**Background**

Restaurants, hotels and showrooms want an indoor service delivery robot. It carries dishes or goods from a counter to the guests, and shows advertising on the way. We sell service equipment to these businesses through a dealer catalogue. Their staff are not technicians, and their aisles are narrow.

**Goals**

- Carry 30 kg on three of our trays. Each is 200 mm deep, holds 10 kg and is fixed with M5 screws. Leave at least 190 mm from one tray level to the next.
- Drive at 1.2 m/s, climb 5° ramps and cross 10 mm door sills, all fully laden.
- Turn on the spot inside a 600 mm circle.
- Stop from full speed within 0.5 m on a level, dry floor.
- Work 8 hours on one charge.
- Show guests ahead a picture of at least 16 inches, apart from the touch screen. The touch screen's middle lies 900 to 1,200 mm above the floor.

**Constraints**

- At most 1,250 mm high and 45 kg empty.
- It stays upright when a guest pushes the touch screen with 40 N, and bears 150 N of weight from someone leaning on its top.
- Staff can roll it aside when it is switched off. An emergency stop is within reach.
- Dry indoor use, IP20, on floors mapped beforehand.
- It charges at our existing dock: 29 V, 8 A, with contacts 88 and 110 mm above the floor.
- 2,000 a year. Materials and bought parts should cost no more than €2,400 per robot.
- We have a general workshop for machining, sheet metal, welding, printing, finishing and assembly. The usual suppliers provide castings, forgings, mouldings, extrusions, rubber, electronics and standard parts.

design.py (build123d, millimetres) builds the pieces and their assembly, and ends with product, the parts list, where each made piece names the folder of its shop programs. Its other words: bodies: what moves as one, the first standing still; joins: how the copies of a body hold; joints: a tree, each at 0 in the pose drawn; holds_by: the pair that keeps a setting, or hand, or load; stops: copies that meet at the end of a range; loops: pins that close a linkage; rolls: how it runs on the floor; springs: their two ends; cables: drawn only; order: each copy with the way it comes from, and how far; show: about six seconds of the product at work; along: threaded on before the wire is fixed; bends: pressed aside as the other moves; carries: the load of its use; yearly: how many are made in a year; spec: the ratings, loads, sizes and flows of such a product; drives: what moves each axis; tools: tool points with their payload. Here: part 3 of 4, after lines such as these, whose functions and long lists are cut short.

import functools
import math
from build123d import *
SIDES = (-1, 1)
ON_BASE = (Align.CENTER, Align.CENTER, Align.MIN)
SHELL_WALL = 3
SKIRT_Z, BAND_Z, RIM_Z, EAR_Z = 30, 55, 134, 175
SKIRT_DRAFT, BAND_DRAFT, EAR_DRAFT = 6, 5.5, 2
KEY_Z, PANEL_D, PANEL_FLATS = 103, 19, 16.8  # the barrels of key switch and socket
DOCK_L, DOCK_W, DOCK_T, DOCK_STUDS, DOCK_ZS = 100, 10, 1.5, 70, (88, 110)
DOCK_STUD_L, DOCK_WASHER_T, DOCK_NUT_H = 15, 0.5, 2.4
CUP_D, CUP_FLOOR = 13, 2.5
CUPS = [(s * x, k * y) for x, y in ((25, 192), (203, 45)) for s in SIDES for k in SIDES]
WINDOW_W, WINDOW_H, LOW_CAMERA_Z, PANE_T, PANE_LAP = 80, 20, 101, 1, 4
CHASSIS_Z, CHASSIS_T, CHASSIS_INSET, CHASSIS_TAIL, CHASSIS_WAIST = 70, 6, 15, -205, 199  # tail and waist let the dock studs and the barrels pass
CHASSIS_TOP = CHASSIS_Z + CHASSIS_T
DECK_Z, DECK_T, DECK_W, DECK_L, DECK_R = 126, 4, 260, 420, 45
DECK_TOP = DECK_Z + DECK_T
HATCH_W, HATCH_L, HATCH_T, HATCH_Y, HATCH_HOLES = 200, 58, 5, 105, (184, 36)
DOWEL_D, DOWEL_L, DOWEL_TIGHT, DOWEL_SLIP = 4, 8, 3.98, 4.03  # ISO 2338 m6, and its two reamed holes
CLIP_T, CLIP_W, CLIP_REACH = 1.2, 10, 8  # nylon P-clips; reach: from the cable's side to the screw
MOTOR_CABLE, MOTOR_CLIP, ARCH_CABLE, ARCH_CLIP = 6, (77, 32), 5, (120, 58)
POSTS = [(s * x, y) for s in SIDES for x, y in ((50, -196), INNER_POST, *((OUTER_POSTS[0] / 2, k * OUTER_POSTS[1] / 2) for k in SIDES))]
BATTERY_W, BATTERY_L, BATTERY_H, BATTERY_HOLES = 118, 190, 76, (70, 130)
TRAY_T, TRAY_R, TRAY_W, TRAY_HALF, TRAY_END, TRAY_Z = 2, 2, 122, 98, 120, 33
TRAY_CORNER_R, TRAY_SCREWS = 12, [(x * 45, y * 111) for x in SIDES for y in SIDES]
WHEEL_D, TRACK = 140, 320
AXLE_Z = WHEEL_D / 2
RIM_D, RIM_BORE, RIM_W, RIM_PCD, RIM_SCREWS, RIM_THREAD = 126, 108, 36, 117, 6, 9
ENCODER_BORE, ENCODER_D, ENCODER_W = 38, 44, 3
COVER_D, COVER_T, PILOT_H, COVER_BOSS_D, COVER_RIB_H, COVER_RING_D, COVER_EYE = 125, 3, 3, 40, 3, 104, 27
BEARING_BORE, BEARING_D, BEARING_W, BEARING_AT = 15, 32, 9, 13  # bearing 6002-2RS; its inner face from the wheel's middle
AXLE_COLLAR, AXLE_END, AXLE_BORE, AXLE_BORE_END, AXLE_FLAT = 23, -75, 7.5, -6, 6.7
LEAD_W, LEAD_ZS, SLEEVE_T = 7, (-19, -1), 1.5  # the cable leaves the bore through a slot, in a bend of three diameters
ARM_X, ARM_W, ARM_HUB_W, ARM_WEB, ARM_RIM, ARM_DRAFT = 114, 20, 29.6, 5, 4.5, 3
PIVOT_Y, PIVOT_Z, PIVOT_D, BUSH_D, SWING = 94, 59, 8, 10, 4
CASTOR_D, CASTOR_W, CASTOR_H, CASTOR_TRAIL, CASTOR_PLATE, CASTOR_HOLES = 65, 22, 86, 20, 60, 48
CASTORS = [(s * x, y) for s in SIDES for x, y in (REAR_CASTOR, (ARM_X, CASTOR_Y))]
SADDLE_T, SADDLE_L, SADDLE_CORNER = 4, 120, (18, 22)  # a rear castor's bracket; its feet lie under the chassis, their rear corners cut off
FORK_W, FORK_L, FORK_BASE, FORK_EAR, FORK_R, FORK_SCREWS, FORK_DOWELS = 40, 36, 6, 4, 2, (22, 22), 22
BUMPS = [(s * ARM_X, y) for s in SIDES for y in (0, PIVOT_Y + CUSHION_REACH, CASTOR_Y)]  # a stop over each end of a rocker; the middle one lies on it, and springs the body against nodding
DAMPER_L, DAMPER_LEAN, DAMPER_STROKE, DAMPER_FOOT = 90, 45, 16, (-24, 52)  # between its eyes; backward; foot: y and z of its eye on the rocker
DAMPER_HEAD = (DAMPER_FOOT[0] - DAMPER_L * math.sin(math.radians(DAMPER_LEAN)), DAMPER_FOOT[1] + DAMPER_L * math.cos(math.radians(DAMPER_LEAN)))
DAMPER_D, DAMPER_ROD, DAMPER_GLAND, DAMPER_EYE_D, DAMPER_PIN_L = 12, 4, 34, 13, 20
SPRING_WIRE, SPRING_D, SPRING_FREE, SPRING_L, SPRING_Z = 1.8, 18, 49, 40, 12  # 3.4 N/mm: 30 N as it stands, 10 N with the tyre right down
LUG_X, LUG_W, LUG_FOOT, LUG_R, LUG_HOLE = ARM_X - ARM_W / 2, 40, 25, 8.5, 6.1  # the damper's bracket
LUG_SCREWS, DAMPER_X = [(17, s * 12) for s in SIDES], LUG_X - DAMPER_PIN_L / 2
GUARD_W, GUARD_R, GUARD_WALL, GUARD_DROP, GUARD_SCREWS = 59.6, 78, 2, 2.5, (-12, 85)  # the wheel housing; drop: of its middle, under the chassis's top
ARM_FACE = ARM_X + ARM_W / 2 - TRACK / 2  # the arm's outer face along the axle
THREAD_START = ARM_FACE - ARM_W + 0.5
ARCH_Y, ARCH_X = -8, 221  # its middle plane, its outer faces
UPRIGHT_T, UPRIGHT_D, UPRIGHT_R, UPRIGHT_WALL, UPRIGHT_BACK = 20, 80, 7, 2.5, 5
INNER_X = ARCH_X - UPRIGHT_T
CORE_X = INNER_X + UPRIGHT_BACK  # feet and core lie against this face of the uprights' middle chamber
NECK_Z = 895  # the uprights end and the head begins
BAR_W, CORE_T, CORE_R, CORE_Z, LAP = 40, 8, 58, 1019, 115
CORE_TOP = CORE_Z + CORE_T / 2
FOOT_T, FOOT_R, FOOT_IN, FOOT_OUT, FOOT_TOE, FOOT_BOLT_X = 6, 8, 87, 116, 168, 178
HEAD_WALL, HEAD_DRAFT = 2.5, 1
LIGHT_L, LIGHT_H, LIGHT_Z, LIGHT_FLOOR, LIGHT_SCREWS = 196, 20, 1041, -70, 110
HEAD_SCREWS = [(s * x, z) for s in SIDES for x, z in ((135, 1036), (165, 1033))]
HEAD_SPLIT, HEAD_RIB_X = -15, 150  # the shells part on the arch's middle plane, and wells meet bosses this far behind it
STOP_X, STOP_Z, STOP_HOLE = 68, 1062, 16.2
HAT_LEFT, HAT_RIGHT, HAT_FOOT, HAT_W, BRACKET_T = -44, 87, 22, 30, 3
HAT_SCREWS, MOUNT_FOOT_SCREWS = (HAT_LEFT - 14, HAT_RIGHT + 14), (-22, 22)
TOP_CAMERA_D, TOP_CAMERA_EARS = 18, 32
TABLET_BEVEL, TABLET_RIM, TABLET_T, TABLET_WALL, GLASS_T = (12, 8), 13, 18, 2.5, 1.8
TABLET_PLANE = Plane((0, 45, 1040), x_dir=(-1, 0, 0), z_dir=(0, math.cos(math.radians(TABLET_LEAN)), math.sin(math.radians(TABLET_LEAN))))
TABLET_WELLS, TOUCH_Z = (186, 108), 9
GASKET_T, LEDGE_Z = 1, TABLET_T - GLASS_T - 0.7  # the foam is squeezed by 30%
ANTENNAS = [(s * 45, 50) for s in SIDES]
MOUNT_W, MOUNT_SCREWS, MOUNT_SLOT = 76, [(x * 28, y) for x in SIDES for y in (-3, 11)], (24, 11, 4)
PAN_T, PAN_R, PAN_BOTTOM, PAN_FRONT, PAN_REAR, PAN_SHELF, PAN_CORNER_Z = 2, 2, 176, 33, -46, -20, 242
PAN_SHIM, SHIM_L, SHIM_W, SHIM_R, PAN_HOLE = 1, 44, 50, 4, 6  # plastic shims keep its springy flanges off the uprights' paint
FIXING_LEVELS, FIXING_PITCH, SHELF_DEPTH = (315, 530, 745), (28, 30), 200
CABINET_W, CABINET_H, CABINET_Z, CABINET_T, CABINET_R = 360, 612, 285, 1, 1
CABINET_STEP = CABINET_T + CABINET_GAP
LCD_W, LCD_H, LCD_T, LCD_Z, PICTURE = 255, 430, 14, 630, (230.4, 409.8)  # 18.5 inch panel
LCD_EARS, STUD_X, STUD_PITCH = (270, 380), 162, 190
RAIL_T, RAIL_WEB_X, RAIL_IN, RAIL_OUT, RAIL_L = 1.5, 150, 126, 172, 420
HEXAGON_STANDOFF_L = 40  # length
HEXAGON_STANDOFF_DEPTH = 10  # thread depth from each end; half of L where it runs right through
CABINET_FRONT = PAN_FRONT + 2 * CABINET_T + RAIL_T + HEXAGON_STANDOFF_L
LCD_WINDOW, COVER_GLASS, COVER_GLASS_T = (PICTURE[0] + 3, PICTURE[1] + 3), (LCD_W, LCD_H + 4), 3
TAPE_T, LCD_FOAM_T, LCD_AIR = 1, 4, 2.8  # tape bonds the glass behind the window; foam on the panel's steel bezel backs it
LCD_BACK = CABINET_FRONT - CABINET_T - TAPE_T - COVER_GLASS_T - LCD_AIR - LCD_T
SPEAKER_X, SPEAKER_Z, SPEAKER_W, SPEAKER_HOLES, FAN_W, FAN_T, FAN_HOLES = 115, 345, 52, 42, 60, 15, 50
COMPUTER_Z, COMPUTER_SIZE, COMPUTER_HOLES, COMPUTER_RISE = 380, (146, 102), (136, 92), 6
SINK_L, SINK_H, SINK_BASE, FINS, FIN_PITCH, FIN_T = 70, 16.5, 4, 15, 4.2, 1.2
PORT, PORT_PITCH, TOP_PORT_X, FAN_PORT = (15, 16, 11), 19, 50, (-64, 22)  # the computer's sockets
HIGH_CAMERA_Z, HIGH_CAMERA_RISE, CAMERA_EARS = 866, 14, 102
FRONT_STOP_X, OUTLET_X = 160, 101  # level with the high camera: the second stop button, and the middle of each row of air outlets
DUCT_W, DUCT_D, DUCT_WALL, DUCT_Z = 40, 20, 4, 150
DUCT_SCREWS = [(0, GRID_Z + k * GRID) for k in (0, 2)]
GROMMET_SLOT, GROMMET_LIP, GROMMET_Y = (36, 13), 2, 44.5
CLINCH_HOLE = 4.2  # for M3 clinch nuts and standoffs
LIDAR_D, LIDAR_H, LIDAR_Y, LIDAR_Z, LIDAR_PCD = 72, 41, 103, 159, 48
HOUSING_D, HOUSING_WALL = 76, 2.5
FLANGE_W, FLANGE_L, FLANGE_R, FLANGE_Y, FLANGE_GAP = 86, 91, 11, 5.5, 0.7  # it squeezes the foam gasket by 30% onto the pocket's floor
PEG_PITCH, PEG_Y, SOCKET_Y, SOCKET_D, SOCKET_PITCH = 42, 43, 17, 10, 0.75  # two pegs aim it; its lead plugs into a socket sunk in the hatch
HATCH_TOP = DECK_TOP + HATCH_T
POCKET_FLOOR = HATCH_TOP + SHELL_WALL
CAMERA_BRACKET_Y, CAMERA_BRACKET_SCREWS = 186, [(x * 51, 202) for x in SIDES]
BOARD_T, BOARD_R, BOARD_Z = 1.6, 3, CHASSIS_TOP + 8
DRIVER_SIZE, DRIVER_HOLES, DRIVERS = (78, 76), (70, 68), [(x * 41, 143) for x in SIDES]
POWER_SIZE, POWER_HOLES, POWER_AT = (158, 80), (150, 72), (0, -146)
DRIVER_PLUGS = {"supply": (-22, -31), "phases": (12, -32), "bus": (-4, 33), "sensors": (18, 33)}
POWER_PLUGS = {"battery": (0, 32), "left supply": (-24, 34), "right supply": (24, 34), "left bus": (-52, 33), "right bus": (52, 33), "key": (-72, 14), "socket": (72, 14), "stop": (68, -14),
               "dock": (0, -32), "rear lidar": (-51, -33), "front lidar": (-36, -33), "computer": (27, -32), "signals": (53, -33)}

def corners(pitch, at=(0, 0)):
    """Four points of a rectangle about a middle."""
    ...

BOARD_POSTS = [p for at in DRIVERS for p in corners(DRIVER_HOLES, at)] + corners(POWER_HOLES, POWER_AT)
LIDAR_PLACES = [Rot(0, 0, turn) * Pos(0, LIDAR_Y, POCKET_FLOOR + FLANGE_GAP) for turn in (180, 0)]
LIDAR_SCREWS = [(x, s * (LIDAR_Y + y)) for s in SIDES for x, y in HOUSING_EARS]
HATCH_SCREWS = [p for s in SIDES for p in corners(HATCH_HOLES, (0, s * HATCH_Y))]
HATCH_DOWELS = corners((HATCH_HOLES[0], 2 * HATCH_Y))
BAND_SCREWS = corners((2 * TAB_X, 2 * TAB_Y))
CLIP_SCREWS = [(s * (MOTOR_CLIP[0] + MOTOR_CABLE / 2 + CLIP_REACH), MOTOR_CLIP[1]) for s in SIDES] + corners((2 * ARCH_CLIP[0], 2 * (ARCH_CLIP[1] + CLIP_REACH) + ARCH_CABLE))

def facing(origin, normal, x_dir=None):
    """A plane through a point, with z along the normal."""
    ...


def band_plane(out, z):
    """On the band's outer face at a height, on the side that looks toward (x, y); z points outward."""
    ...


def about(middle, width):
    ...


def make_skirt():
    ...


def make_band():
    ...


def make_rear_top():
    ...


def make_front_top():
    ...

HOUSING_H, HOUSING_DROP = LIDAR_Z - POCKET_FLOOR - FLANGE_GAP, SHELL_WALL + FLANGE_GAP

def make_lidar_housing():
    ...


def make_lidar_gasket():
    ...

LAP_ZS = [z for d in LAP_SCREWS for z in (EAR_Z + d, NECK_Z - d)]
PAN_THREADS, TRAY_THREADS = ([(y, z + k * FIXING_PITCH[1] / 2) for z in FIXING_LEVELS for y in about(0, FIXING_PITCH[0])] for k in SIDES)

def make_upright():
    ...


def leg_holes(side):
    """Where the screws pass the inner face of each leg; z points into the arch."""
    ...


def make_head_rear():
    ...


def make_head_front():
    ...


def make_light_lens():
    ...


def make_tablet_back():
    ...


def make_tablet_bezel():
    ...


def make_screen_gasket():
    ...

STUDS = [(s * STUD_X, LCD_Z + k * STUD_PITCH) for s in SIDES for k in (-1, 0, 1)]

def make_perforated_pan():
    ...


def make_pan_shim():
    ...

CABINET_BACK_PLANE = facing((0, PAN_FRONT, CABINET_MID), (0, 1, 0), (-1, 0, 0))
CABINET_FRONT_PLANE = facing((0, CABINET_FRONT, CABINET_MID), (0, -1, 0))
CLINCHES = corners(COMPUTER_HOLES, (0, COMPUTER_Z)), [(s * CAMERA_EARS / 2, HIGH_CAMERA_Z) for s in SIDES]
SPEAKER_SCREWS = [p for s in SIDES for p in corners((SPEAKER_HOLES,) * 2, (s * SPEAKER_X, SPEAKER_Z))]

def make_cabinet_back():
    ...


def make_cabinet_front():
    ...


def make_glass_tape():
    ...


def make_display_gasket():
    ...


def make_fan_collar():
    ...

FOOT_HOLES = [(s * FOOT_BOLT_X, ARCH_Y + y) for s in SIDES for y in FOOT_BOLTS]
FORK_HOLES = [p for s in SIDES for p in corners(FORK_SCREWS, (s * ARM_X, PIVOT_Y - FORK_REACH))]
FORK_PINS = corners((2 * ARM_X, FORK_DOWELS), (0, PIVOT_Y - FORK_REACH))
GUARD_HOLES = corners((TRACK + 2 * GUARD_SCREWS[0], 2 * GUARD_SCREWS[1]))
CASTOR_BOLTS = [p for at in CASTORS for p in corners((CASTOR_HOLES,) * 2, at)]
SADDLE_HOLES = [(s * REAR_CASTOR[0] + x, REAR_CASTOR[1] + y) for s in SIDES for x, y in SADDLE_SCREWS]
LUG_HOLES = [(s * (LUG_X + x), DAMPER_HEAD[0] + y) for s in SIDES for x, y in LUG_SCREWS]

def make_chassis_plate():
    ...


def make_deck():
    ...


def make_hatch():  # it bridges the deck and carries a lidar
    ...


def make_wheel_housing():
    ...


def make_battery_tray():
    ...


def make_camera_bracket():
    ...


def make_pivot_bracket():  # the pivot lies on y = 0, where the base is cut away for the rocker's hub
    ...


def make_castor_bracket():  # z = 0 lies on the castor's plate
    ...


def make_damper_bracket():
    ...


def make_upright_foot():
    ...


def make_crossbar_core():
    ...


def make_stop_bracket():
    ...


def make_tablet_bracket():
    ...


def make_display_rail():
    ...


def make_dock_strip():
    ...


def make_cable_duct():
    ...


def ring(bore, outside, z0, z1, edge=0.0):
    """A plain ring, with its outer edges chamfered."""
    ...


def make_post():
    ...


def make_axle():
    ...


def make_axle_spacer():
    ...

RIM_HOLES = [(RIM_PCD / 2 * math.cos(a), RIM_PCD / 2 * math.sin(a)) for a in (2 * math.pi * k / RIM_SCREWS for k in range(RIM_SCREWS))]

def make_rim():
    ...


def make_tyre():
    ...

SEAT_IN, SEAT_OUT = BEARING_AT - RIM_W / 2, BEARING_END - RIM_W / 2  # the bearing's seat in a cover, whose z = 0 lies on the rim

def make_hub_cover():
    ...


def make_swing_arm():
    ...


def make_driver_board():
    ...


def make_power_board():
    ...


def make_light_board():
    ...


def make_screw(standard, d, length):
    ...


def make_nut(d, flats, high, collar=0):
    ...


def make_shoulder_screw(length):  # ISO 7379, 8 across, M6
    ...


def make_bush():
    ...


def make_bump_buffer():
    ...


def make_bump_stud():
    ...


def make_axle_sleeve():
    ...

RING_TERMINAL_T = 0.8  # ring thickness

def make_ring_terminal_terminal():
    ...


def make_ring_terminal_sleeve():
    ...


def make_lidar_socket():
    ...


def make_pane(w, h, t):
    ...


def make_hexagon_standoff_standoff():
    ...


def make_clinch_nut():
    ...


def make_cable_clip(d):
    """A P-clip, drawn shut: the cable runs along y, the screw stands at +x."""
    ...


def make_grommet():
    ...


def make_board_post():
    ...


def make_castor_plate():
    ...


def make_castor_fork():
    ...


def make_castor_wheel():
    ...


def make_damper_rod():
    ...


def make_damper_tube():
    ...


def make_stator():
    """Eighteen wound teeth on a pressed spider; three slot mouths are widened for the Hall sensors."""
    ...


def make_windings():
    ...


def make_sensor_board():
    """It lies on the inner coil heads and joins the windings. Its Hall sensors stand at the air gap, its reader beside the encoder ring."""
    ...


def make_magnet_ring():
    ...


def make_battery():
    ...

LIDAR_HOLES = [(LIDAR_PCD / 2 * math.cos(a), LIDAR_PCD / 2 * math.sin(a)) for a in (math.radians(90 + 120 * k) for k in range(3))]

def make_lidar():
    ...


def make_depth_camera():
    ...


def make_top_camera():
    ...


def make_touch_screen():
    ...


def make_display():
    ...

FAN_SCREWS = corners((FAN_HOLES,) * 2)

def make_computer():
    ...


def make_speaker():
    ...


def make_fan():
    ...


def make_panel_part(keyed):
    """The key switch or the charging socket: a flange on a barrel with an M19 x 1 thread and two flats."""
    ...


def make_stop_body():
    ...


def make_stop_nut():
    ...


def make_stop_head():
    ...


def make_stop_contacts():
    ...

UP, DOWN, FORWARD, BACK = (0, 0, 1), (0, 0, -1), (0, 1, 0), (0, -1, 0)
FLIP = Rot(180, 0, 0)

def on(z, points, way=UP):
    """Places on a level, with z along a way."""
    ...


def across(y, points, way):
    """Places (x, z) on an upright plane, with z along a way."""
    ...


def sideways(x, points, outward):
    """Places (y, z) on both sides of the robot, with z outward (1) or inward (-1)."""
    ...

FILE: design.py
WHEELS = [facing((s * TRACK / 2, 0, AXLE_Z), (s, 0, 0), BACK).location for s in SIDES]
COVERS = [wheel * turn * Pos(0, 0, RIM_W / 2) for wheel in WHEELS for turn in (FLIP, Pos())]
ARMS = [facing((s * ARM_X, PIVOT_Y, PIVOT_Z), (1, 0, 0)).location for s in SIDES]
PIVOTS = sideways(ARM_X - FORK_W / 2, [(PIVOT_Y, PIVOT_Z)], 1)
DAMPERS = [Pos(s * DAMPER_X, *DAMPER_FOOT) * Rot(DAMPER_LEAN, 0, 0) for s in SIDES]
CASTOR_PLACES = [Pos(x, y, CASTOR_H) * Rot(0, 0, 90) for x, y in CASTORS]
TURNS = [Rot(0, 0, 180), Rot(0, 0, 0)]  # a left and a right copy of one piece
DOCKS = [band_plane((0, -1), z).location for z in DOCK_ZS]
PANEL_PLACES = [band_plane((s, 0), KEY_Z).location for s in SIDES]
BAND_WALL = SHELL_WALL * math.cos(math.radians(BAND_DRAFT))
# Inside the band, z inward. A washer and a plain nut hold each stud; a lead's ring is squeezed between that nut and the lock nut, metal on metal.
DOCK_SEATS = [dock * Pos(s * DOCK_STUDS / 2, 0, -BAND_WALL) * FLIP for dock in DOCKS for s in SIDES]
DOCK_STACK = DOCK_WASHER_T + DOCK_NUT_H
TERMINALS = [DOCK_SEATS[k] * Pos(0, 0, DOCK_STACK) * turn for k, turn in zip((0, 3), TURNS[::-1])]
STOPS = [Pos(STOP_X, ARCH_Y, STOP_Z), *across(CABINET_FRONT, [(FRONT_STOP_X, HIGH_CAMERA_Z)], FORWARD)]  # on the arch, on the cabinet
TABLET = TABLET_PLANE.location
CAMERAS = across(CAMERA_BRACKET_Y + BRACKET_T, [(0, LOW_CAMERA_Z)], FORWARD) + across(PAN_FRONT + HIGH_CAMERA_RISE, [(0, HIGH_CAMERA_Z)], FORWARD)
CABINET_INSIDE = CABINET_FRONT - CABINET_T
PANES = [band_plane((0, 1), LOW_CAMERA_Z).location * Pos(0, 0, -BAND_WALL) * FLIP, *across(CABINET_INSIDE, [(0, HIGH_CAMERA_Z)], BACK)]
PAN_HOLES = [(ARCH_Y + y, z) for y, z in PAN_THREADS]
COMPUTER = facing((0, PAN_FRONT + COMPUTER_RISE, COMPUTER_Z), FORWARD, (-1, 0, 0)).location
FAN = COMPUTER * Pos(0, 0, BOARD_T + SINK_H + FAN_T)  # its intake face

SCREWS = {  # standard, diameter, length, places; those that go into tapped metal carry a dry locking patch
    "Castor screw": ("ISO7380", 5, 10, on(CASTOR_H - 2, CASTOR_BOLTS, DOWN)),
    "Castor bracket screw": ("ISO7380", 5, 10, on(CHASSIS_Z - SADDLE_T, SADDLE_HOLES, DOWN)),
    "Damper bracket screw": ("ISO7380", 5, 10, on(CHASSIS_TOP + BRACKET_T, LUG_HOLES)),
    "Post screw": ("ISO4762", 6, 16, on(CHASSIS_Z, POSTS, DOWN)),
    "Deck screw": ("ISO7380", 6, 12, on(DECK_TOP, POSTS)),
    "Foot screw": ("ISO4762", 6, 12, on(CHASSIS_TOP + FOOT_T, FOOT_HOLES)),
    "Pivot bracket screw": ("ISO4762", 5, 12, on(CHASSIS_TOP, FORK_HOLES)),
    "Hub screw": ("ISO7380", 4, 10, [c * Pos(x, y, COVER_T) for c in COVERS for x, y in RIM_HOLES]),
    "Axle set screw": ("ISO4026", 6, 8, across(-AXLE_FLAT - 8, [(s * ARM_X, AXLE_Z) for s in SIDES], BACK)),
    "Wheel housing screw": ("ISO7380", 4, 8, on(CHASSIS_TOP + GUARD_WALL, GUARD_HOLES)),
    "Hatch screw": ("ISO7380", 4, 10, on(HATCH_TOP, HATCH_SCREWS)),
    "Clip screw": ("ISO7380", 4, 8, on(DECK_TOP + 2 * CLIP_T, CLIP_SCREWS)),
    "Board screw": ("ISO7045", 3, 6, on(BOARD_Z + BOARD_T, BOARD_POSTS)),
    "Camera bracket screw": ("ISO7380", 4, 8, on(CHASSIS_TOP + BRACKET_T, CAMERA_BRACKET_SCREWS)),
    "Camera screw": ("ISO7045", 3, 6, [c * Pos(s * CAMERA_EARS / 2, 0, 2) for c in CAMERAS for s in SIDES]),
    "Band screw": ("ISO7380", 4, 8, on(DECK_Z - SHELL_WALL, BAND_SCREWS, DOWN)),
    "Skirt screw": ("ISO7380", 4, 8, on(CHASSIS_Z - CUP_FLOOR, CUPS, DOWN)),
    "Battery screw": ("ISO7380", 5, 10, on(TRAY_Z, corners(BATTERY_HOLES), DOWN)),
    "Tray screw": ("ISO4762", 5, 8, on(CHASSIS_Z - TRAY_T, TRAY_SCREWS, DOWN)),

    "Lidar screw": ("ISO7045", 3, 8, [p * Pos(x, y, HOUSING_H - HOUSING_WALL) * FLIP for p in LIDAR_PLACES for x, y in LIDAR_HOLES]),
    "Housing screw": ("ISO7380", 4, 12, on(POCKET_FLOOR + FLANGE_GAP + HOUSING_WALL, LIDAR_SCREWS)),
    "Upright screw": ("ISO10642", 5, 12, sideways(INNER_X, [(ARCH_Y, z) for z in sorted(LAP_ZS)], -1)),
    "Pan screw": ("ISO7380", 5, 8, sideways(INNER_X - PAN_SHIM - PAN_T, PAN_HOLES, -1)),
    "Duct screw": ("ISO7380", 4, 6, across(PAN_FRONT - PAN_T, DUCT_SCREWS, BACK)),
    "Core screw": ("ISO7380", 4, 10, on(CORE_TOP + BRACKET_T, [(x, ARCH_Y) for x in MOUNT_FOOT_SCREWS + HAT_SCREWS])),
    "Top camera screw": ("ISO7380", 3, 6, on(STOP_Z, [(s * TOP_CAMERA_EARS / 2, ARCH_Y) for s in SIDES])),
    "Lens screw": ("TAPPING", 2.9, 13, across(LIGHT_FLOOR + HEAD_WALL, [(s * LIGHT_SCREWS / 2, LIGHT_Z) for s in SIDES], FORWARD)),
    "Head screw": ("TAPPING", 2.9, 13, across(ARCH_Y + HEAD_SPLIT + HEAD_WALL, HEAD_SCREWS, FORWARD)),
    "Leg screw": ("ISO7380", 4, 12, [hole.location for side in SIDES for hole in leg_holes(side)]),
    "Tablet screw": ("ISO7380", 3, 6, [TABLET * Pos(x, y, TABLET_WALL) for x, y in MOUNT_SCREWS]),
    "Touch screen screw": ("ISO7045", 3, 8, [TABLET * Pos(x, y, TOUCH_Z - TABLET_WALL) * FLIP for x, y in corners(TABLET_WELLS)]),
    "Computer screw": ("ISO7045", 3, 6, across(PAN_FRONT + COMPUTER_RISE + BOARD_T, CLINCHES[0], FORWARD)),
    "Display screw": ("ISO7045", 3, 5, across(LCD_BACK + 1.5, corners(LCD_EARS, (0, LCD_Z)), FORWARD)),
    "Speaker screw": ("ISO7380", 3, 8, across(CABINET_FRONT, SPEAKER_SCREWS, FORWARD)),
    "Fan screw": ("ISO7380", 3, 20, [FAN * Pos(x, y) for x, y in FAN_SCREWS]),
    "Cabinet screw": ("ISO7380", 4, 8, across(CABINET_FRONT, STUDS, FORWARD)),
}


def put(piece, places):
    return [place * piece for place in places]


def screws(name):
    return put(make_screw(*SCREWS[name][:3]), SCREWS[name][3])


def along(places, z):
    return [place * Pos(0, 0, z) for place in places]


if __name__ == "__main__":
    assembly = Compound(children=[
        Pos(0, 0, CHASSIS_Z) * make_chassis_plate(),  # Chassis plate-1
        *put(make_post(), on(CHASSIS_TOP, POSTS)),  # Post
        Pos(0, 0, DECK_Z) * make_deck(),  # Deck-1
        *put(make_hatch(), [Pos(0, 0, DECK_TOP) * turn for turn in TURNS]),  # Hatch
        *put(ring(0, DOWEL_D, 0, DOWEL_L, 0.4), on(DECK_Z + 0.5, HATCH_DOWELS) + on(CHASSIS_Z - DOWEL_L / 2, FORK_PINS)),  # Dowel
        *put(make_lidar_socket(), on(DECK_TOP, [(0, s * (LIDAR_Y + SOCKET_Y)) for s in SIDES])),  # Lidar socket
        *put(make_cable_clip(MOTOR_CABLE), [Pos(s * MOTOR_CLIP[0], MOTOR_CLIP[1], DECK_TOP) * turn for s, turn in zip(SIDES, TURNS)]),  # Motor cable clip
        *put(make_cable_clip(ARCH_CABLE), [Pos(x * ARCH_CLIP[0], y * ARCH_CLIP[1], DECK_TOP) * Rot(0, 0, 90 * y) for x in SIDES for y in SIDES]),  # Arch cable clip
        *put(make_castor_bracket(), on(CASTOR_H, CASTORS[::2])),  # Castor bracket
        *put(make_castor_plate(), CASTOR_PLACES),  # Castor plate
        *put(make_castor_fork(), CASTOR_PLACES),  # Castor fork
        *put(make_castor_wheel(), CASTOR_PLACES),  # Castor wheel
        *put(make_pivot_bracket(), on(CHASSIS_Z, [(s * ARM_X, PIVOT_Y) for s in SIDES], DOWN)),  # Pivot bracket
        *put(make_swing_arm(), ARMS),  # Swing arm
        *put(make_bush(), [arm * turn * Pos(0, 0, ARM_HUB_W / 2) for arm in ARMS for turn in (FLIP, Pos())]),  # Pivot bush
        *put(make_shoulder_screw(FORK_W), PIVOTS),  # Pivot screw
        *put(ring(6.4, 12, 0, 1.6), along(PIVOTS, -1.6)),  # Pivot washer
        *put(make_nut(6, 10, 5.2, 1.8), [p * FLIP for p in along(PIVOTS, -1.6)]),  # Pivot nut
        *put(make_damper_bracket(), [Pos(0, DAMPER_HEAD[0], CHASSIS_TOP) * turn * Pos(LUG_X, 0) for turn in TURNS]),  # Damper bracket
        *put(make_damper_tube(), DAMPERS),  # Damper tube
        *put(make_damper_rod(), DAMPERS),  # Damper rod
        *put(ring(SPRING_D - 2 * SPRING_WIRE, SPRING_D, 0, SPRING_L), along(DAMPERS, SPRING_Z)),  # Damper spring
        *put(make_shoulder_screw(DAMPER_PIN_L), sideways(LUG_X, [DAMPER_HEAD, DAMPER_FOOT], -1)),  # Damper screw
        *put(make_nut(6, 10, 5.2, 1.8), sideways(LUG_X + BRACKET_T, [DAMPER_HEAD], 1)),  # Damper nut
        *put(make_bump_buffer(), on(DECK_Z, BUMPS)),  # Bump buffer
        *put(make_bump_stud(), on(DECK_Z, BUMPS)),  # Bump buffer stud
        *put(make_nut(6, 10, 5.2, 1.8), on(DECK_TOP, BUMPS)),  # Bump buffer nut
        *put(make_wheel_housing(), [Pos(0, 0, CHASSIS_TOP) * turn * Pos(TRACK / 2, 0) for turn in TURNS]),  # Wheel housing
        *put(make_axle(), WHEELS),  # Axle
        *put(make_axle_sleeve(), along(WHEELS, AXLE_END)),  # Axle sleeve
        *put(make_axle_spacer(), along(WHEELS, ARM_FACE)),  # Axle spacer
        *put(ring(13, 24, 0, 2.5), along(WHEELS, ARM_FACE - ARM_W - 2.5)),  # Axle washer
        *put(make_nut(12, 18, 10.8, 3.6), [p * FLIP for p in along(WHEELS, ARM_FACE - ARM_W - 2.5)]),  # Axle nut
        *put(make_stator(), WHEELS),  # Stator
        *put(make_windings(), [wheel * turn for wheel in WHEELS for turn in (Pos(), FLIP)]),  # Stator winding
        *put(make_sensor_board(), WHEELS),  # Wheel sensor board
        *put(ring(ENCODER_BORE, ENCODER_D, -ENCODER_W, 0), along(WHEELS, -BEARING_AT)),  # Encoder ring
        *put(make_magnet_ring(), WHEELS),  # Rotor magnet ring
        *put(make_rim(), WHEELS),  # Rim
        *put(make_tyre(), WHEELS),  # Tyre
        *put(make_hub_cover(), COVERS),  # Hub cover
        *put(ring(BEARING_BORE, 20.4, 0, BEARING_W), along(COVERS, SEAT_IN)),  # Bearing inner ring
        *put(ring(20.6, BEARING_D, 0, BEARING_W, 0.3), along(COVERS, SEAT_IN)),  # Bearing outer ring
        Pos(0, 0, TRAY_Z) * make_battery_tray(),  # Battery tray-1
        Pos(0, 0, TRAY_Z + TRAY_T) * make_battery(),  # Battery-1
        *put(make_board_post(), on(CHASSIS_TOP, BOARD_POSTS)),  # Board post
        *put(make_driver_board(), on(BOARD_Z, DRIVERS)),  # Driver board
        Pos(*POWER_AT, BOARD_Z) * make_power_board(),  # Power board-1
        Pos(0, CAMERA_BRACKET_Y, CHASSIS_TOP) * make_camera_bracket(),  # Camera bracket-1
        *put(make_depth_camera(), CAMERAS),  # Depth camera
        *put(make_pane(WINDOW_W + 2 * PANE_LAP, WINDOW_H + 2 * PANE_LAP, PANE_T), PANES),  # Camera window
        make_skirt(),  # Skirt-1
        make_band(),  # Band-1
        make_rear_top(),  # Rear top-1
        make_front_top(),  # Front top-1
        *put(make_dock_strip(), DOCKS),  # Dock strip
        *put(ring(0, 3, 0, DOCK_STUD_L), along(DOCK_SEATS, -BAND_WALL - DOCK_T)),  # Dock stud
        *put(ring(3.2, 7, 0, DOCK_WASHER_T), DOCK_SEATS),  # Dock washer
        *put(make_nut(3, 5.5, DOCK_NUT_H), along(DOCK_SEATS, DOCK_WASHER_T)),  # Dock clamp nut
        *put(make_ring_terminal_terminal(), TERMINALS),  # Dock terminal
        *put(make_ring_terminal_sleeve(), TERMINALS),  # Dock terminal sleeve
        *put(make_nut(3, 5.5, DOCK_NUT_H, 1.6), [seat * Pos(0, 0, DOCK_STACK + RING_TERMINAL_T * (k in (0, 3))) for k, seat in enumerate(DOCK_SEATS)]),  # Dock nut
        PANEL_PLACES[0] * make_panel_part(True),  # Key switch-1
        PANEL_PLACES[1] * make_panel_part(False),  # Charging socket-1
        *put(make_nut(PANEL_D, 22, 3), along(PANEL_PLACES, -BAND_WALL - 3)),  # Panel nut
        *put(make_lidar_housing(), LIDAR_PLACES),  # Lidar housing
        *put(make_lidar_gasket(), along(LIDAR_PLACES, -FLANGE_GAP)),  # Lidar gasket
        *put(make_lidar(), along(LIDAR_PLACES, HOUSING_H)),  # Lidar
        *put(make_upright_foot(), [Pos(0, ARCH_Y, CHASSIS_TOP) * turn * Pos(CORE_X, 0) for turn in TURNS]),  # Upright foot
        *put(make_upright(), [Pos(0, ARCH_Y, EAR_Z) * turn * Pos(ARCH_X - UPRIGHT_T / 2, 0) for turn in TURNS]),  # Upright
        Pos(0, ARCH_Y, CORE_Z) * make_crossbar_core(),  # Crossbar core-1
        Pos(0, ARCH_Y, CORE_TOP) * make_stop_bracket(),  # Stop bracket-1
        Pos(0, ARCH_Y, CORE_TOP) * make_tablet_bracket(),  # Tablet bracket-1
        *put(make_stop_body(), STOPS),  # Stop button body
        *put(make_stop_head(), STOPS),  # Stop button head
        *put(make_stop_nut(), [stop * Pos(0, 0, 2 - sheet) for stop, sheet in zip(STOPS, (BRACKET_T, CABINET_T))]),  # Stop button nut
        *put(make_stop_contacts(), STOPS),  # Stop button contacts
        Pos(0, ARCH_Y, STOP_Z - BRACKET_T) * make_top_camera(),  # Top camera-1
        make_head_rear(),  # Head rear shell-1
        make_head_front(),  # Head front shell-1
        make_light_lens(),  # Light lens-1
        facing((0, LIGHT_FLOOR, LIGHT_Z), BACK).location * make_light_board(),  # Light board-1
        TABLET * make_tablet_back(),  # Tablet back-1
        TABLET * make_tablet_bezel(),  # Tablet bezel-1
        TABLET * Pos(0, 0, LEDGE_Z) * make_screen_gasket(),  # Screen gasket-1
        TABLET * make_touch_screen(),  # Touch screen-1
        *put(Box(40, 10, 0.6, align=ON_BASE), [TABLET * Pos(x, y, TABLET_WALL) for x, y in ANTENNAS]),  # Antenna
        make_perforated_pan(),  # Perforated pan-1
        *put(make_pan_shim(), sideways(INNER_X, [(ARCH_Y, z) for z in FIXING_LEVELS], -1)),  # Pan shim
        *put(ring(0, 4, 0, 12), across(PAN_FRONT - PAN_T, STUDS, FORWARD)),  # Pan stud
        Pos(0, PAN_FRONT + DUCT_D / 2, DUCT_Z) * make_cable_duct(),  # Cable duct-1
        CABINET_BACK_PLANE.location * make_cabinet_back(),  # Cabinet back-1
        *put(ring(3, CLINCH_HOLE, 0, COMPUTER_RISE), across(PAN_FRONT, CLINCHES[0], FORWARD)),  # Computer standoff
        *put(ring(3, CLINCH_HOLE, 0, HIGH_CAMERA_RISE), across(PAN_FRONT, CLINCHES[1], FORWARD)),  # Camera standoff
        Pos(0, GROMMET_Y, CABINET_Z + CABINET_STEP) * make_grommet(),  # Grommet-1
        *put(make_display_rail(), [facing((0, PAN_FRONT + CABINET_T, LCD_Z), FORWARD).location * turn for turn in TURNS]),  # Display rail
        *put(make_clinch_nut(), across(LCD_BACK - RAIL_T, corners(LCD_EARS, (0, LCD_Z)), BACK)),  # Display nut
        *put(make_hexagon_standoff_standoff(), across(PAN_FRONT + CABINET_T + RAIL_T, STUDS, FORWARD)),  # Cabinet pillar
        COMPUTER * make_computer(),  # Computer-1
        FAN * FLIP * make_fan(),  # Fan-1
        facing((0, LCD_BACK, LCD_Z), FORWARD).location * make_display(),  # Display-1
        facing((0, LCD_BACK + LCD_T, LCD_Z), FORWARD).location * make_display_gasket(),  # Display gasket-1
        CABINET_FRONT_PLANE.location * make_cabinet_front(),  # Cabinet front-1
        facing((0, CABINET_INSIDE, LCD_Z), BACK).location * make_glass_tape(),  # Glass tape-1
        facing((0, CABINET_INSIDE - TAPE_T, LCD_Z), BACK).location * make_pane(*COVER_GLASS, COVER_GLASS_T),  # Display glass-1
        facing((0, CABINET_INSIDE, COMPUTER_Z), BACK).location * make_fan_collar(),  # Fan collar-1
        *put(make_speaker(), across(CABINET_INSIDE, [(s * SPEAKER_X, SPEAKER_Z) for s in SIDES], BACK)),  # Speaker
        *put(make_nut(3, 5.5, 2.4, 1.6), across(CABINET_INSIDE - 1.5, SPEAKER_SCREWS, BACK)),  # Grille nut
        *screws("Castor screw"),  # Castor screw
        *screws("Castor bracket screw"),  # Castor bracket screw
        *screws("Damper bracket screw"),  # Damper bracket screw
        *screws("Post screw"),  # Post screw
        *screws("Deck screw"),  # Deck screw
        *screws("Foot screw"),  # Foot screw
        *screws("Pivot bracket screw"),  # Pivot bracket screw
        *screws("Hub screw"),  # Hub screw
        *screws("Axle set screw"),  # Axle set screw
        *screws("Wheel housing screw"),  # Wheel housing screw
        *screws("Hatch screw"),  # Hatch screw
        *screws("Clip screw"),  # Clip screw
        *screws("Board screw"),  # Board screw
        *screws("Camera bracket screw"),  # Camera bracket screw
        *screws("Camera screw"),  # Camera screw
        *screws("Band screw"),  # Band screw
        *screws("Skirt screw"),  # Skirt screw
        *screws("Battery screw"),  # Battery screw
        *screws("Tray screw"),  # Tray screw
        *screws("Lidar screw"),  # Lidar screw
        *screws("Housing screw"),  # Housing screw
        *screws("Upright screw"),  # Upright screw
        *screws("Pan screw"),  # Pan screw
        *screws("Duct screw"),  # Duct screw
        *screws("Core screw"),  # Core screw
        *screws("Top camera screw"),  # Top camera screw
        *screws("Lens screw"),  # Lens screw
        *screws("Head screw"),  # Head screw
        *screws("Leg screw"),  # Leg screw
        *screws("Tablet screw"),  # Tablet screw
        *screws("Touch screen screw"),  # Touch screen screw
        *screws("Computer screw"),  # Computer screw
        *screws("Display screw"),  # Display screw
        *screws("Speaker screw"),  # Speaker screw
        *screws("Fan screw"),  # Fan screw
        *screws("Cabinet screw"),  # Cabinet screw
    ])


# ======== The product
def copies(name, *numbers):
    return [f"{name}-{n}" for n in numbers]


def first(name, count):
    return copies(name, *range(1, count + 1))


def made(name, material, finish, **more):
    return {name: {"folder": name.lower().replace(" ", "_"), "material": material, "finish": finish, **more}}


def bought(name, sold_as, material=None, finish=None, grams=None, threads=None):
    entry = {"bought": sold_as, "material": material, "finish": finish, "grams": grams, "threads": threads}
    return {name: {key: value for key, value in entry.items() if value}}


def thread(d, pitch, z0, z1, points=((0, 0),), male=False):
    return [{"male": male, "d": d, "pitch": pitch, "from": [x, y, z0], "to": [x, y, z1]} for x, y in points]


def step(names, way, travel):
    return {"put": [names] if isinstance(names, str) else names, "from": [round(v, 5) for v in way], "travel": travel}


def driven(name, *numbers, travel=30):
    """Screws of one kind, each along its own axis."""
    places, ways = SCREWS[name][3], {}
    for n in numbers or range(1, len(places) + 1):
        ways.setdefault(tuple(round(v, 5) + 0 for v in Plane(places[n - 1]).z_dir), []).append(f"{name}-{n}")
    return [step(names, way, travel) for way, names in ways.items()]


def group(name, start, *steps):
    return {"group": name, "steps": [{"put": start}, *(s for entry in steps for s in (entry if isinstance(entry, list) else [entry]))]}


def castor(n):
    return [step([f"Castor {part}-{n}" for part in ("plate", "fork", "wheel")], DOWN, 90), *driven("Castor screw", *range(4 * n - 3, 4 * n + 1), travel=100)]


def drive_unit(n, s):
    """One rocker with its hub motor and front castor, built on the bench. The inner bearing runs on the axle before the magnets reach the stator, and guides them over it."""
    out, inward, inner, outer = (s, 0, 0), (-s, 0, 0), 2 * n - 1, 2 * n
    bearing = lambda k: [f"Bearing inner ring-{k}", f"Bearing outer ring-{k}"]
    cover_screws = lambda k: driven("Hub screw", *range(RIM_SCREWS * (k - 1) + 1, RIM_SCREWS * k + 1))
    return [
        group(f"inner cover {n}", [f"Hub cover-{inner}"], step(bearing(inner), out, 20), step(f"Encoder ring-{n}", out, 20)),
        group(f"outer cover {n}", [f"Hub cover-{outer}"], step(bearing(outer), inward, 20)),
        group(f"rotor {n}", [f"Rim-{n}"], {"put": [f"Tyre-{n}"], "in_place": "poured"},  # the tyre is injection moulded onto the knurled rim
              step(f"Rotor magnet ring-{n}", out, 40), step(f"@inner cover {n}", inward, 30), cover_screws(inner)),
        group(f"motor {n}", [f"Axle-{n}"], step([f"Stator-{n}", f"Wheel sensor board-{n}", *copies("Stator winding", inner, outer)], out, 50), step(f"@rotor {n}", inward, 110),
              step(f"@outer cover {n}", out, 30), cover_screws(outer), step(f"Axle spacer-{n}", inward, 50)),
        group(f"drive {n}", [f"Swing arm-{n}"], step(f"Pivot bush-{inner}", (-1, 0, 0), 20), step(f"Pivot bush-{outer}", (1, 0, 0), 20), castor(outer), step(f"@motor {n}", out, 50),
              step(f"Axle washer-{n}", inward, 20), step(f"Axle nut-{n}", inward, 20), driven("Axle set screw", n), step(f"Axle sleeve-{n}", inward, 20)),
    ]


def damper(n, s):
    """A spring damper is hung on its bracket."""
    return [step([f"Damper {part}-{n}" for part in ("tube", "rod", "spring")], UP, 90), step(f"Damper screw-{2 * n - 1}", (-s, 0, 0), 40), step(f"Damper nut-{n}", (s, 0, 0), 20)]


def hung(n, s):
    """A drive unit rises into its bracket from below. With skirt and battery off, it drops out again when the pivot screw and the damper's lower screw are drawn."""
    return [step(f"@drive {n}", DOWN, 160), step(f"Pivot screw-{n}", (s, 0, 0), 60), step(f"Pivot washer-{n}", (-s, 0, 0), 20), step(f"Pivot nut-{n}", (-s, 0, 0), 20),
            step(f"Damper screw-{2 * n}", (-s, 0, 0), 40)]


def cable(d, *points, finish="black rubber"):
    """Points are (x, y, z, heading), with the body's name in front where it isn't the frame."""
    return {"d": d, "finish": finish, "through": [[p[0] if len(p) == 5 else "frame", list(p[-4:-1]), list(p[-1])] for p in points]}


def up_the_arch(s, side, lane):
    """From its clip on the deck, up the left or right upright's rear or front chamber, and onto the core."""
    y = lambda off: ARCH_Y + side * off
    clip = [(s * (ARCH_CLIP[0] + k * CLIP_W / 2), side * ARCH_CLIP[1], DECK_TOP + CLIP_T + ARCH_CABLE / 2, (s, 0, 0)) for k in SIDES]
    return [*clip, (s * 160, side * 57, 136, (s, 0, 0)), (s * 184, side * 53, 138, (s, -side * 0.35, 0.1)), (s * 211, y(30), 170, UP), (s * 211, y(30), 200, UP), (s * 211, y(29), NECK_Z, UP), (s * 211, y(28), 965, UP),
            (s * 199, y(22), 1009, (-s * 0.6, -side * 0.3, 0.8)), (s * 165, y(lane), 1024.7, (-s, 0, 0.22)), (s * 135, y(lane), 1027, (-s, 0, 0))]


def port(x, edge):
    """The mouth of a socket on the computer's lower (-1) or upper (1) edge."""
    return x, PAN_FRONT + COMPUTER_RISE + BOARD_T + PORT[2] / 2, COMPUTER_Z + edge * COMPUTER_SIZE[1] / 2, (0, 0, edge)


def down_the_duct(k):
    """From one of the computer's four middle sockets, counted from the centre line, to under the dome."""
    return [port(k * PORT_PITCH, -1), (k * 8, 45, CABINET_Z, DOWN), (k * 8, 45, DUCT_Z + 6, DOWN)]


def within(place, at, heading):
    """A cable's point and heading, given in a piece's own frame."""
    plane = Plane(place)
    return *plane.from_local_coords(at), tuple(plane.from_local_coords(heading) - plane.origin)


def in_damper(n, z):
    return list((DAMPERS[n - 1] * Pos(0, 0, z)).position)


def in_tablet(at, heading):
    return within(TABLET, at, heading)


def plug(name, driver=0):
    """The mouth of a plug on the power board, or on the first or second driver."""
    (bx, by), (x, y) = (DRIVERS[driver - 1], DRIVER_PLUGS[name]) if driver else (POWER_AT, POWER_PLUGS[name])
    return bx + x, by + y, BOARD_Z + BOARD_T + 7


RIGHT, LEFT = (1, 0, 0), (-1, 0, 0)
SIDE_NAMES = list(zip((1, 2), SIDES, ("left", "right")))
STOP_UNIT = "emergency stop button 16 mm, 30 mm head, twist release, 2 NC"
CASTOR_UNIT = "swivel castor, top plate 60 x 60, 65 x 22 polyurethane, 50 kg"
BUMP_UNIT = "rubber foot with stud 25 x 15, M6 x 18, 27 kg"
DAMPER_UNIT = f"coil-over oil damper with 8 mm eyes, stroke {DAMPER_STROKE}, 3 N s/mm, compression spring {SPRING_WIRE} x {SPRING_D}, free length {SPRING_FREE}, 3.4 N/mm"
STATOR_UNIT = "hub motor stator 101 x 20, wound, 24 V 150 W, with Hall sensors and 1024-line encoder reader"
BEARING_UNIT = "sealed deep groove ball bearing 6002-2RS, 15 x 32 x 9"
TERMINAL_UNIT = "crimp ring terminal M3, blue, 1.5-2.5 mm2"
BLACK_SCREWS = ("Pan screw", "Duct screw", "Housing screw", "Cabinet screw", "Speaker screw", "Fan screw", "Touch screen screw", "Top camera screw")
SCREW_FINISH = {**dict.fromkeys(BLACK_SCREWS, "blackened steel"), "Leg screw": "white paint"}
LEAD_BEND, LEAD_Z = 3 * MOTOR_CABLE, LEAD_ZS[1] - LEAD_W / 2
TABLET_OUT, DOCK_OUT = tuple(TABLET_PLANE.z_dir), tuple(band_plane((0, -1), KEY_Z).z_dir)
DOCK_IN = tuple(-v for v in DOCK_OUT)

product = {
    "name": "Indoor service delivery robot",
    "yearly": 2000,
    "pieces": {
        **made("Chassis plate", "mild steel S235", "zinc steel"),
        **made("Deck", "mild steel S235", "zinc steel"),
        **made("Hatch", "aluminium 5052-H32", "aluminium", threads=thread(SOCKET_D, SOCKET_PITCH, 0, HATCH_T, [(0, LIDAR_Y + SOCKET_Y)])),
        **made("Post", "aluminium 6061-T6", "aluminium"),
        **made("Pivot bracket", "aluminium 6063-T6", "aluminium"),
        **made("Swing arm", "aluminium A380", "aluminium"),
        **made("Castor bracket", "mild steel S235", "zinc steel"),
        **made("Damper bracket", "mild steel S235", "zinc steel"),
        **made("Wheel housing", "ABS", "black plastic"),
        **made("Axle", "steel C45", "blackened steel", threads=thread(12, 1, AXLE_END, THREAD_START - 2, male=True)),
        **made("Axle spacer", "aluminium 6061-T6", "aluminium"),
        **made("Rim", "mild steel S235", "zinc steel"),
        **made("Tyre", "TPU", "dark grey rubber"),
        **made("Hub cover", "aluminium A380", "aluminium"),
        **made("Battery tray", "steel DC01", "black paint"),
        **made("Camera bracket", "mild steel S235", "zinc steel"),
        **made("Driver board", "FR4", "green plastic"),
        **made("Power board", "FR4", "green plastic"),
        **made("Light board", "FR4", "white plastic"),
        **made("Skirt", "ABS", "#5a5a58 plastic"),
        **made("Band", "ABS", "white plastic"),
        **made("Rear top", "ABS", "black plastic"),
        **made("Front top", "ABS", "black plastic"),
        **made("Dock strip", "brass C260", "nickel"),
        **made("Lidar housing", "ABS", "black plastic"),
        **made("Lidar gasket", "foam", "black foam"),
        **made("Upright foot", "mild steel S235", "zinc steel"),
        **made("Upright", "aluminium 6063-T6", "white paint"),
        **made("Crossbar core", "aluminium 6061-T6", "aluminium"),
        **made("Stop bracket", "mild steel S235", "zinc steel"),
        **made("Tablet bracket", "mild steel S235", "zinc steel"),
        **made("Head rear shell", "ABS", "white plastic"),
        **made("Head front shell", "ABS", "white plastic"),
        **made("Light lens", "PC", "#6fd3f5 plastic"),
        **made("Tablet back", "ABS", "white plastic"),
        **made("Tablet bezel", "ABS", "black plastic"),
        **made("Screen gasket", "foam", "black foam"),
        **made("Perforated pan", "aluminium 5052-H32", "black paint"),
        **made("Pan shim", "PC", "black plastic"),
        **made("Cable duct", "aluminium 6063-T6", "black paint"),
        **made("Cabinet back", "steel DC01", "black paint"),
        **made("Cabinet front", "steel DC01", "black paint"),
        **made("Display rail", "galvanised steel DX51D", "zinc steel"),
        **made("Glass tape", "foam", "black foam"),
        **made("Display gasket", "foam", "black foam"),
        **made("Fan collar", "foam", "black foam"),
        **bought("Castor plate", CASTOR_UNIT, "zinc steel", "zinc steel", 86),
        **bought("Castor fork", CASTOR_UNIT, "zinc steel", "zinc steel", 115),
        **bought("Castor wheel", CASTOR_UNIT, "rubber", "grey", 58),
        **bought("Pivot bush", "flanged plain bush 8 x 10 x 10, flange 15, plastic", "filled pa6 with solid lubricant", "dark grey plastic", 0.55),
        **bought("Pivot screw", "shoulder screw 8 x 40, M6, ISO 7379, 12.9", "alloy steel 12.9", "blackened steel", 23, thread(6, 1, -2.6, -11, male=True)),
        **bought("Pivot washer", "ISO7089 M6"),
        **bought("Pivot nut", "ISO7040 M6"),
        **bought("Damper tube", DAMPER_UNIT, "aluminium", "black paint", 22),
        **bought("Damper rod", DAMPER_UNIT, "steel", "chrome", 16),
        **bought("Damper spring", DAMPER_UNIT, "spring steel", "steel", 9),
        **bought("Damper screw", "shoulder screw 8 x 20, M6, ISO 7379, 12.9, with thread-locking patch", "alloy steel 12.9", "blackened steel", 15, thread(6, 1, -2.6, -11, male=True)),
        **bought("Damper nut", "ISO7040 M6"),
        **bought("Bump buffer", BUMP_UNIT, "rubber", "black rubber", 6.5),
        **bought("Bump buffer stud", BUMP_UNIT, "zinc steel", "zinc steel", 10, thread(6, 1, 0, 18, male=True)),
        **bought("Bump buffer nut", "ISO7040 M6"),

        **bought("Motor cable clip", f"nylon P-clip {MOTOR_CABLE} mm, 10 wide, M4, black", "pa6", "black plastic", 0.65),
        **bought("Arch cable clip", f"nylon P-clip {ARCH_CABLE} mm, 10 wide, M4, black", "pa6", "black plastic", 0.6),
        **bought("Grommet", "oval rubber grommet for a 36 x 13 slot, 1 mm panel", "rubber", "black rubber", 2),
        **bought("Display nut", "CLINCH M3"),
        **bought("Dowel", f"ISO2338 {DOWEL_D}x{DOWEL_L}"),
        **bought("Axle sleeve", "flanged rubber cable sleeve for a 6 mm cable in a 7.5 mm bore", "rubber", "black rubber", 0.3),
        **bought("Axle washer", "ISO7089 M12"),
        **bought("Axle nut", "ISO10511 M12x1"),
        **bought("Stator", STATOR_UNIT, "electrical steel", "steel", 820),
        **bought("Stator winding", STATOR_UNIT, "copper", "copper", 110),
        **bought("Wheel sensor board", STATOR_UNIT, "FR4", "green plastic", 6),
        **bought("Encoder ring", "magnetic encoder ring 44 x 38 x 3, 64 poles on its rim", "bonded ferrite", "black ferrite", 4),
        **bought("Rotor magnet ring", "hub motor rotor magnet ring 108 x 102 x 22, 20 poles, NdFeB", "NdFeB", "nickel", 155),
        **bought("Bearing inner ring", BEARING_UNIT, "bearing steel", "steel", 9),
        **bought("Bearing outer ring", BEARING_UNIT, "bearing steel", "steel", 21),
        **bought("Battery", "lithium-ion battery pack 7S, 25.2 V 25.6 Ah, with protection board, fuse and thermistor, in a case with four M5 inserts", "ABS", "blue plastic", 3900, thread(5, 0.8, 0, 10, corners(BATTERY_HOLES))),
        **bought("Board post", "brass board pillar M3, 8 high, with a 6 mm stud", "brass", "brass", 1.8, thread(3, 0.5, 0, -6, male=True) + thread(3, 0.5, 8, 2)),
        **bought("Depth camera", "depth camera 90 x 25 x 25, USB, 5 V 2 W", "aluminium", "black plastic", 75),
        **bought("Camera window", "cover glass 88 x 28 x 1, anti-reflection coated", "glass", "clear", 6),
        **bought("Dock stud", f"STUD M3x{DOCK_STUD_L}"),
        **bought("Dock washer", "ISO7089 M3"),
        **bought("Dock clamp nut", "ISO4032 M3"),
        **bought("Dock terminal", TERMINAL_UNIT, "copper, tinned", "tin", 0.59),
        **bought("Dock terminal sleeve", TERMINAL_UNIT, "pvc", "blue plastic", 0.09),
        **bought("Dock nut", "ISO10511 M3"),
        **bought("Key switch", "key switch 19 mm with two flats, 2 positions, 30 V 3 A", "zinc", "chrome", 32, thread(19, 1, 0, -14, male=True)),
        **bought("Charging socket", "panel charging socket 19 mm with two flats, 3 pins, 30 V 10 A", "zinc", "chrome", 22, thread(19, 1, 0, -14, male=True)),
        **bought("Panel nut", "panel nut M19 x 1", "brass", "nickel", 3, thread(19, 1, 0, 3)),
        **bought("Lidar", "360 degree lidar 72 x 41, 25 m, 5 V 2 W", "PC", "black plastic", 180, thread(3, 0.5, 0, 7, LIDAR_HOLES)),
        **bought("Lidar socket", "sealed panel socket, 4 pins, keyed, M10 x 0.75 body, 30 V 3 A", "brass", "nickel", 5, thread(SOCKET_D, SOCKET_PITCH, 0, HATCH_T - 0.5, male=True)),
        **bought("Stop button body", STOP_UNIT, "pa6", "black plastic", 5, thread(16, 1, -9.5, -0.5, male=True)),
        **bought("Stop button head", STOP_UNIT, "pa6", "#b0182a plastic", 6),
        **bought("Stop button nut", STOP_UNIT, "pa6", "grey plastic", 1.5, thread(16, 1, -6, -2)),
        **bought("Stop button contacts", STOP_UNIT, "pa6", "grey plastic", 5),
        **bought("Top camera", "infrared marker camera with microphones, USB, 5 V 1 W", "ABS", "black plastic", 25, thread(3, 0.5, 0, -6, [(s * TOP_CAMERA_EARS / 2, 0) for s in SIDES])),
        **bought("Touch screen", "touch screen module 10.1 inch with cover glass and Wi-Fi radio, 12 V 5 W", "glass", "black glass", 380, thread(3, 0.5, TOUCH_Z, TOUCH_Z + 6.5, corners(TABLET_WELLS))),
        **bought("Antenna", "self-adhesive Wi-Fi antenna 40 x 10", "FR4", "black plastic", 1),
        **bought("Pan stud", "STUD M4x12", finish="blackened steel"),
        **bought("Computer standoff", f"STANDOFF M3x{COMPUTER_RISE}"),
        **bought("Camera standoff", f"STANDOFF M3x{HIGH_CAMERA_RISE}"),
        **bought("Cabinet pillar", "hexagon standoff M4 x 40, female-female, 7 across flats, brass", "brass", "brass", 12.78,
                 thread(4, 0.7, 0, HEXAGON_STANDOFF_DEPTH) + thread(4, 0.7, HEXAGON_STANDOFF_L, HEXAGON_STANDOFF_L - HEXAGON_STANDOFF_DEPTH)),
        **bought("Computer", "single-board computer with heat sink, inertial sensor, amplifier and RS-485, 12 V 15 W", "FR4", "green plastic", 260,
                 thread(3, 0.5, BOARD_T + SINK_H, BOARD_T + SINK_H - 8, FAN_SCREWS)),
        **bought("Display", "LCD display module 18.5 inch, 12 V 14 W", "glass", "#16202c glass", 1500),
        **bought("Display glass", "toughened cover glass 255 x 434 x 3, anti-glare", "glass", "clear", 830),
        **bought("Speaker", "loudspeaker, 52 mm square frame, 4 ohm 10 W", "zinc steel", "black paint", 106),
        **bought("Fan", "axial fan 60 x 60 x 15, 12 V 1.5 W", "PBT", "black plastic", 35),
        **bought("Grille nut", "ISO10511 M3"),
        **{name: {"bought": f"{kind} {'M' * (kind != 'TAPPING')}{d}x{length}", **({"finish": SCREW_FINISH[name]} if name in SCREW_FINISH else {})} for name, (kind, d, length, _) in SCREWS.items()},
    },
    "bodies": {
        "frame": ["Chassis plate-1"],
        **{f"{side} arm": [f"{name}-{n}" for name in ("Swing arm", "Axle", "Axle spacer", "Axle washer", "Axle nut", "Axle set screw", "Axle sleeve", "Stator", "Wheel sensor board")]
           + [f"{name}-{k}" for name in ("Pivot bush", "Stator winding", "Bearing inner ring") for k in (2 * n - 1, 2 * n)]
           + [f"Damper screw-{2 * n}", f"Castor plate-{2 * n}", *copies("Castor screw", *range(8 * n - 3, 8 * n + 1))] for n, s, side in SIDE_NAMES},
        **{f"{side} damper {part}": [f"Damper {part}-{n}"] for n, s, side in SIDE_NAMES for part in ("tube", "rod")},
        **{f"{side} wheel": [f"{name}-{n}" for name in ("Rim", "Tyre", "Rotor magnet ring", "Encoder ring")] + [f"{name}-{k}" for name in ("Hub cover", "Bearing outer ring") for k in (2 * n - 1, 2 * n)]
           + copies("Hub screw", *range(12 * n - 11, 12 * n + 1)) for n, s, side in SIDE_NAMES},
        **{f"castor {part} {n}": [f"Castor {part}-{n}"] for n in range(1, 5) for part in ("fork", "wheel")},
        "stop button": ["Stop button head-1"],
        "front stop button": ["Stop button head-2"],
    },
    "joins": [
        *[[f"{a}-{n}", f"{b}-{n}", how] for n in (1, 2) for a, b, how in (("Tyre", "Rim", "overmould"), ("Rotor magnet ring", "Rim", "glue"), ("Stator", "Axle", "press"), ("Axle sleeve", "Axle", "glue"))],
        *[[f"Encoder ring-{n}", f"Hub cover-{2 * n - 1}", "glue"] for n in (1, 2)],
        *[[f"{a}-{k}", f"{b}-{(k + 1) // 2}", "press"] for k in range(1, 5) for a, b in (("Pivot bush", "Swing arm"), ("Dock stud", "Dock strip"))],
        *[[f"Bearing outer ring-{k}", f"Hub cover-{k}", "press"] for k in range(1, 5)],
        *[[f"Dowel-{k}", "Deck-1", "press"] for k in range(1, 5)],
        *[[f"Dowel-{k + 4}", "Chassis plate-1", "press"] for k in range(1, 5)],
        *[[stud, "Perforated pan-1", "press"] for stud in first("Pan stud", 6)],
        *[[shim, "Perforated pan-1", "glue"] for shim in first("Pan shim", 6)],
        ["Camera window-1", "Band-1", "glue"], ["Camera window-2", "Cabinet front-1", "glue"],
        ["Glass tape-1", "Cabinet front-1", "glue"], ["Display glass-1", "Glass tape-1", "glue"], ["Display gasket-1", "Display-1", "glue"], ["Fan collar-1", "Cabinet front-1", "glue"],
        *[[post, "Cabinet back-1", "press"] for post in first("Computer standoff", 4) + first("Camera standoff", 2)],
        *[[f"Display nut-{k}", f"Display rail-{(k + 1) // 2}", "press"] for k in range(1, 5)],
        *[[antenna, "Tablet back-1", "glue"] for antenna in first("Antenna", 2)],
    ],
    "joints": [
        *[{"name": f"{side} suspension", "type": "hinge", "on": "frame", "moves": f"{side} arm", "at": [s * ARM_X, PIVOT_Y, PIVOT_Z], "axis": [1, 0, 0], "range": [-SWING, SWING]} for n, s, side in SIDE_NAMES],
        *[{"name": f"{side} wheel", "type": "hinge", "on": f"{side} arm", "moves": f"{side} wheel", "at": [s * TRACK / 2, 0, AXLE_Z], "axis": [-1, 0, 0]} for n, s, side in SIDE_NAMES],
        *[{"name": f"{side} damper eye", "type": "hinge", "on": "frame", "moves": f"{side} damper tube", "at": [s * DAMPER_X, *DAMPER_HEAD], "axis": [1, 0, 0]} for n, s, side in SIDE_NAMES],
        *[{"name": f"{side} damper", "type": "slide", "on": f"{side} damper tube", "moves": f"{side} damper rod", "at": in_damper(n, DAMPER_GLAND), "axis": list(Plane(DAMPERS[n - 1]).z_dir),
           "range": list(about(0, DAMPER_STROKE))} for n, s, side in SIDE_NAMES],
        *[{"name": f"castor swivel {n}", "type": "hinge", "on": body, "moves": f"castor fork {n}", "at": [*CASTORS[n - 1], CASTOR_H - 8], "axis": [0, 0, 1]}
          for n, body in enumerate(("frame", "left arm", "frame", "right arm"), 1)],
        *[{"name": f"castor wheel {n}", "type": "hinge", "on": f"castor fork {n}", "moves": f"castor wheel {n}", "at": [x, y - CASTOR_TRAIL, CASTOR_D / 2], "axis": [-1, 0, 0]} for n, (x, y) in enumerate(CASTORS, 1)],
        {"name": "stop button", "type": "slide", "on": "frame", "moves": "stop button", "at": [STOP_X, ARCH_Y, STOP_Z + 27], "axis": [0, 0, -1], "range": [0, 4], "holds_by": ["Stop button head-1", "Stop button body-1"]},
        {"name": "front stop button", "type": "slide", "on": "frame", "moves": "front stop button", "at": [FRONT_STOP_X, CABINET_FRONT + 27, HIGH_CAMERA_Z], "axis": [0, -1, 0], "range": [0, 4], "holds_by": ["Stop button head-2", "Stop button body-2"]},
    ],
    "stops": [{"joint": f"{side} suspension", "at": at, "between": [f"Swing arm-{n}", f"Bump buffer-{k}"]} for n, s, side in SIDE_NAMES for at, k in ((-SWING, 3 * n - 2), (SWING, 3 * n))],
    "bends": [[f"Bump buffer-{3 * n - 1}", f"Swing arm-{n}"] for n in (1, 2)],
    "loops": [{"between": [f"{side} damper rod", f"{side} arm"], "at": in_damper(n, 0), "axis": [1, 0, 0]} for n, s, side in SIDE_NAMES],
    "springs": [{"copy": f"Damper spring-{n}", "from": [f"{side} damper rod", in_damper(n, SPRING_Z)], "to": [f"{side} damper tube", in_damper(n, SPRING_Z + SPRING_L)]} for n, s, side in SIDE_NAMES],
    # Direct drive, 0.48 N m/A: 10.5 A at rated torque, 19 A at peak; 1.2 m/s is 980 degrees a second.
    "drives": [{"joint": f"{side} wheel", "by": [f"Stator-{n}", f"Rotor magnet ring-{n}"], "rated": 5, "peak": 9, "speed": 980, "brake": False} for n, s, side in SIDE_NAMES],
    "rolls": {"along": [0, 1, 0], "wheels": [*[[f"{side} wheel", f"Tyre-{n}"] for n, s, side in SIDE_NAMES], *[[f"castor wheel {n}", f"Castor wheel-{n}"] for n in range(1, 5)]]},
    # The rated load is three trays, which stand out behind the pan on twelve threads of their own, with pan and cabinet in place. None is fitted here
    "tools": [{"on": "Upright-1", "at": [0, PAN_FRONT - PAN_T - SHELF_DEPTH / 2, FIXING_LEVELS[1] + FIXING_PITCH[1] / 2], "payload_kg": 30}],
    "carries": [{"on": ["Upright-1", "Upright-2"], "newtons": 300}],
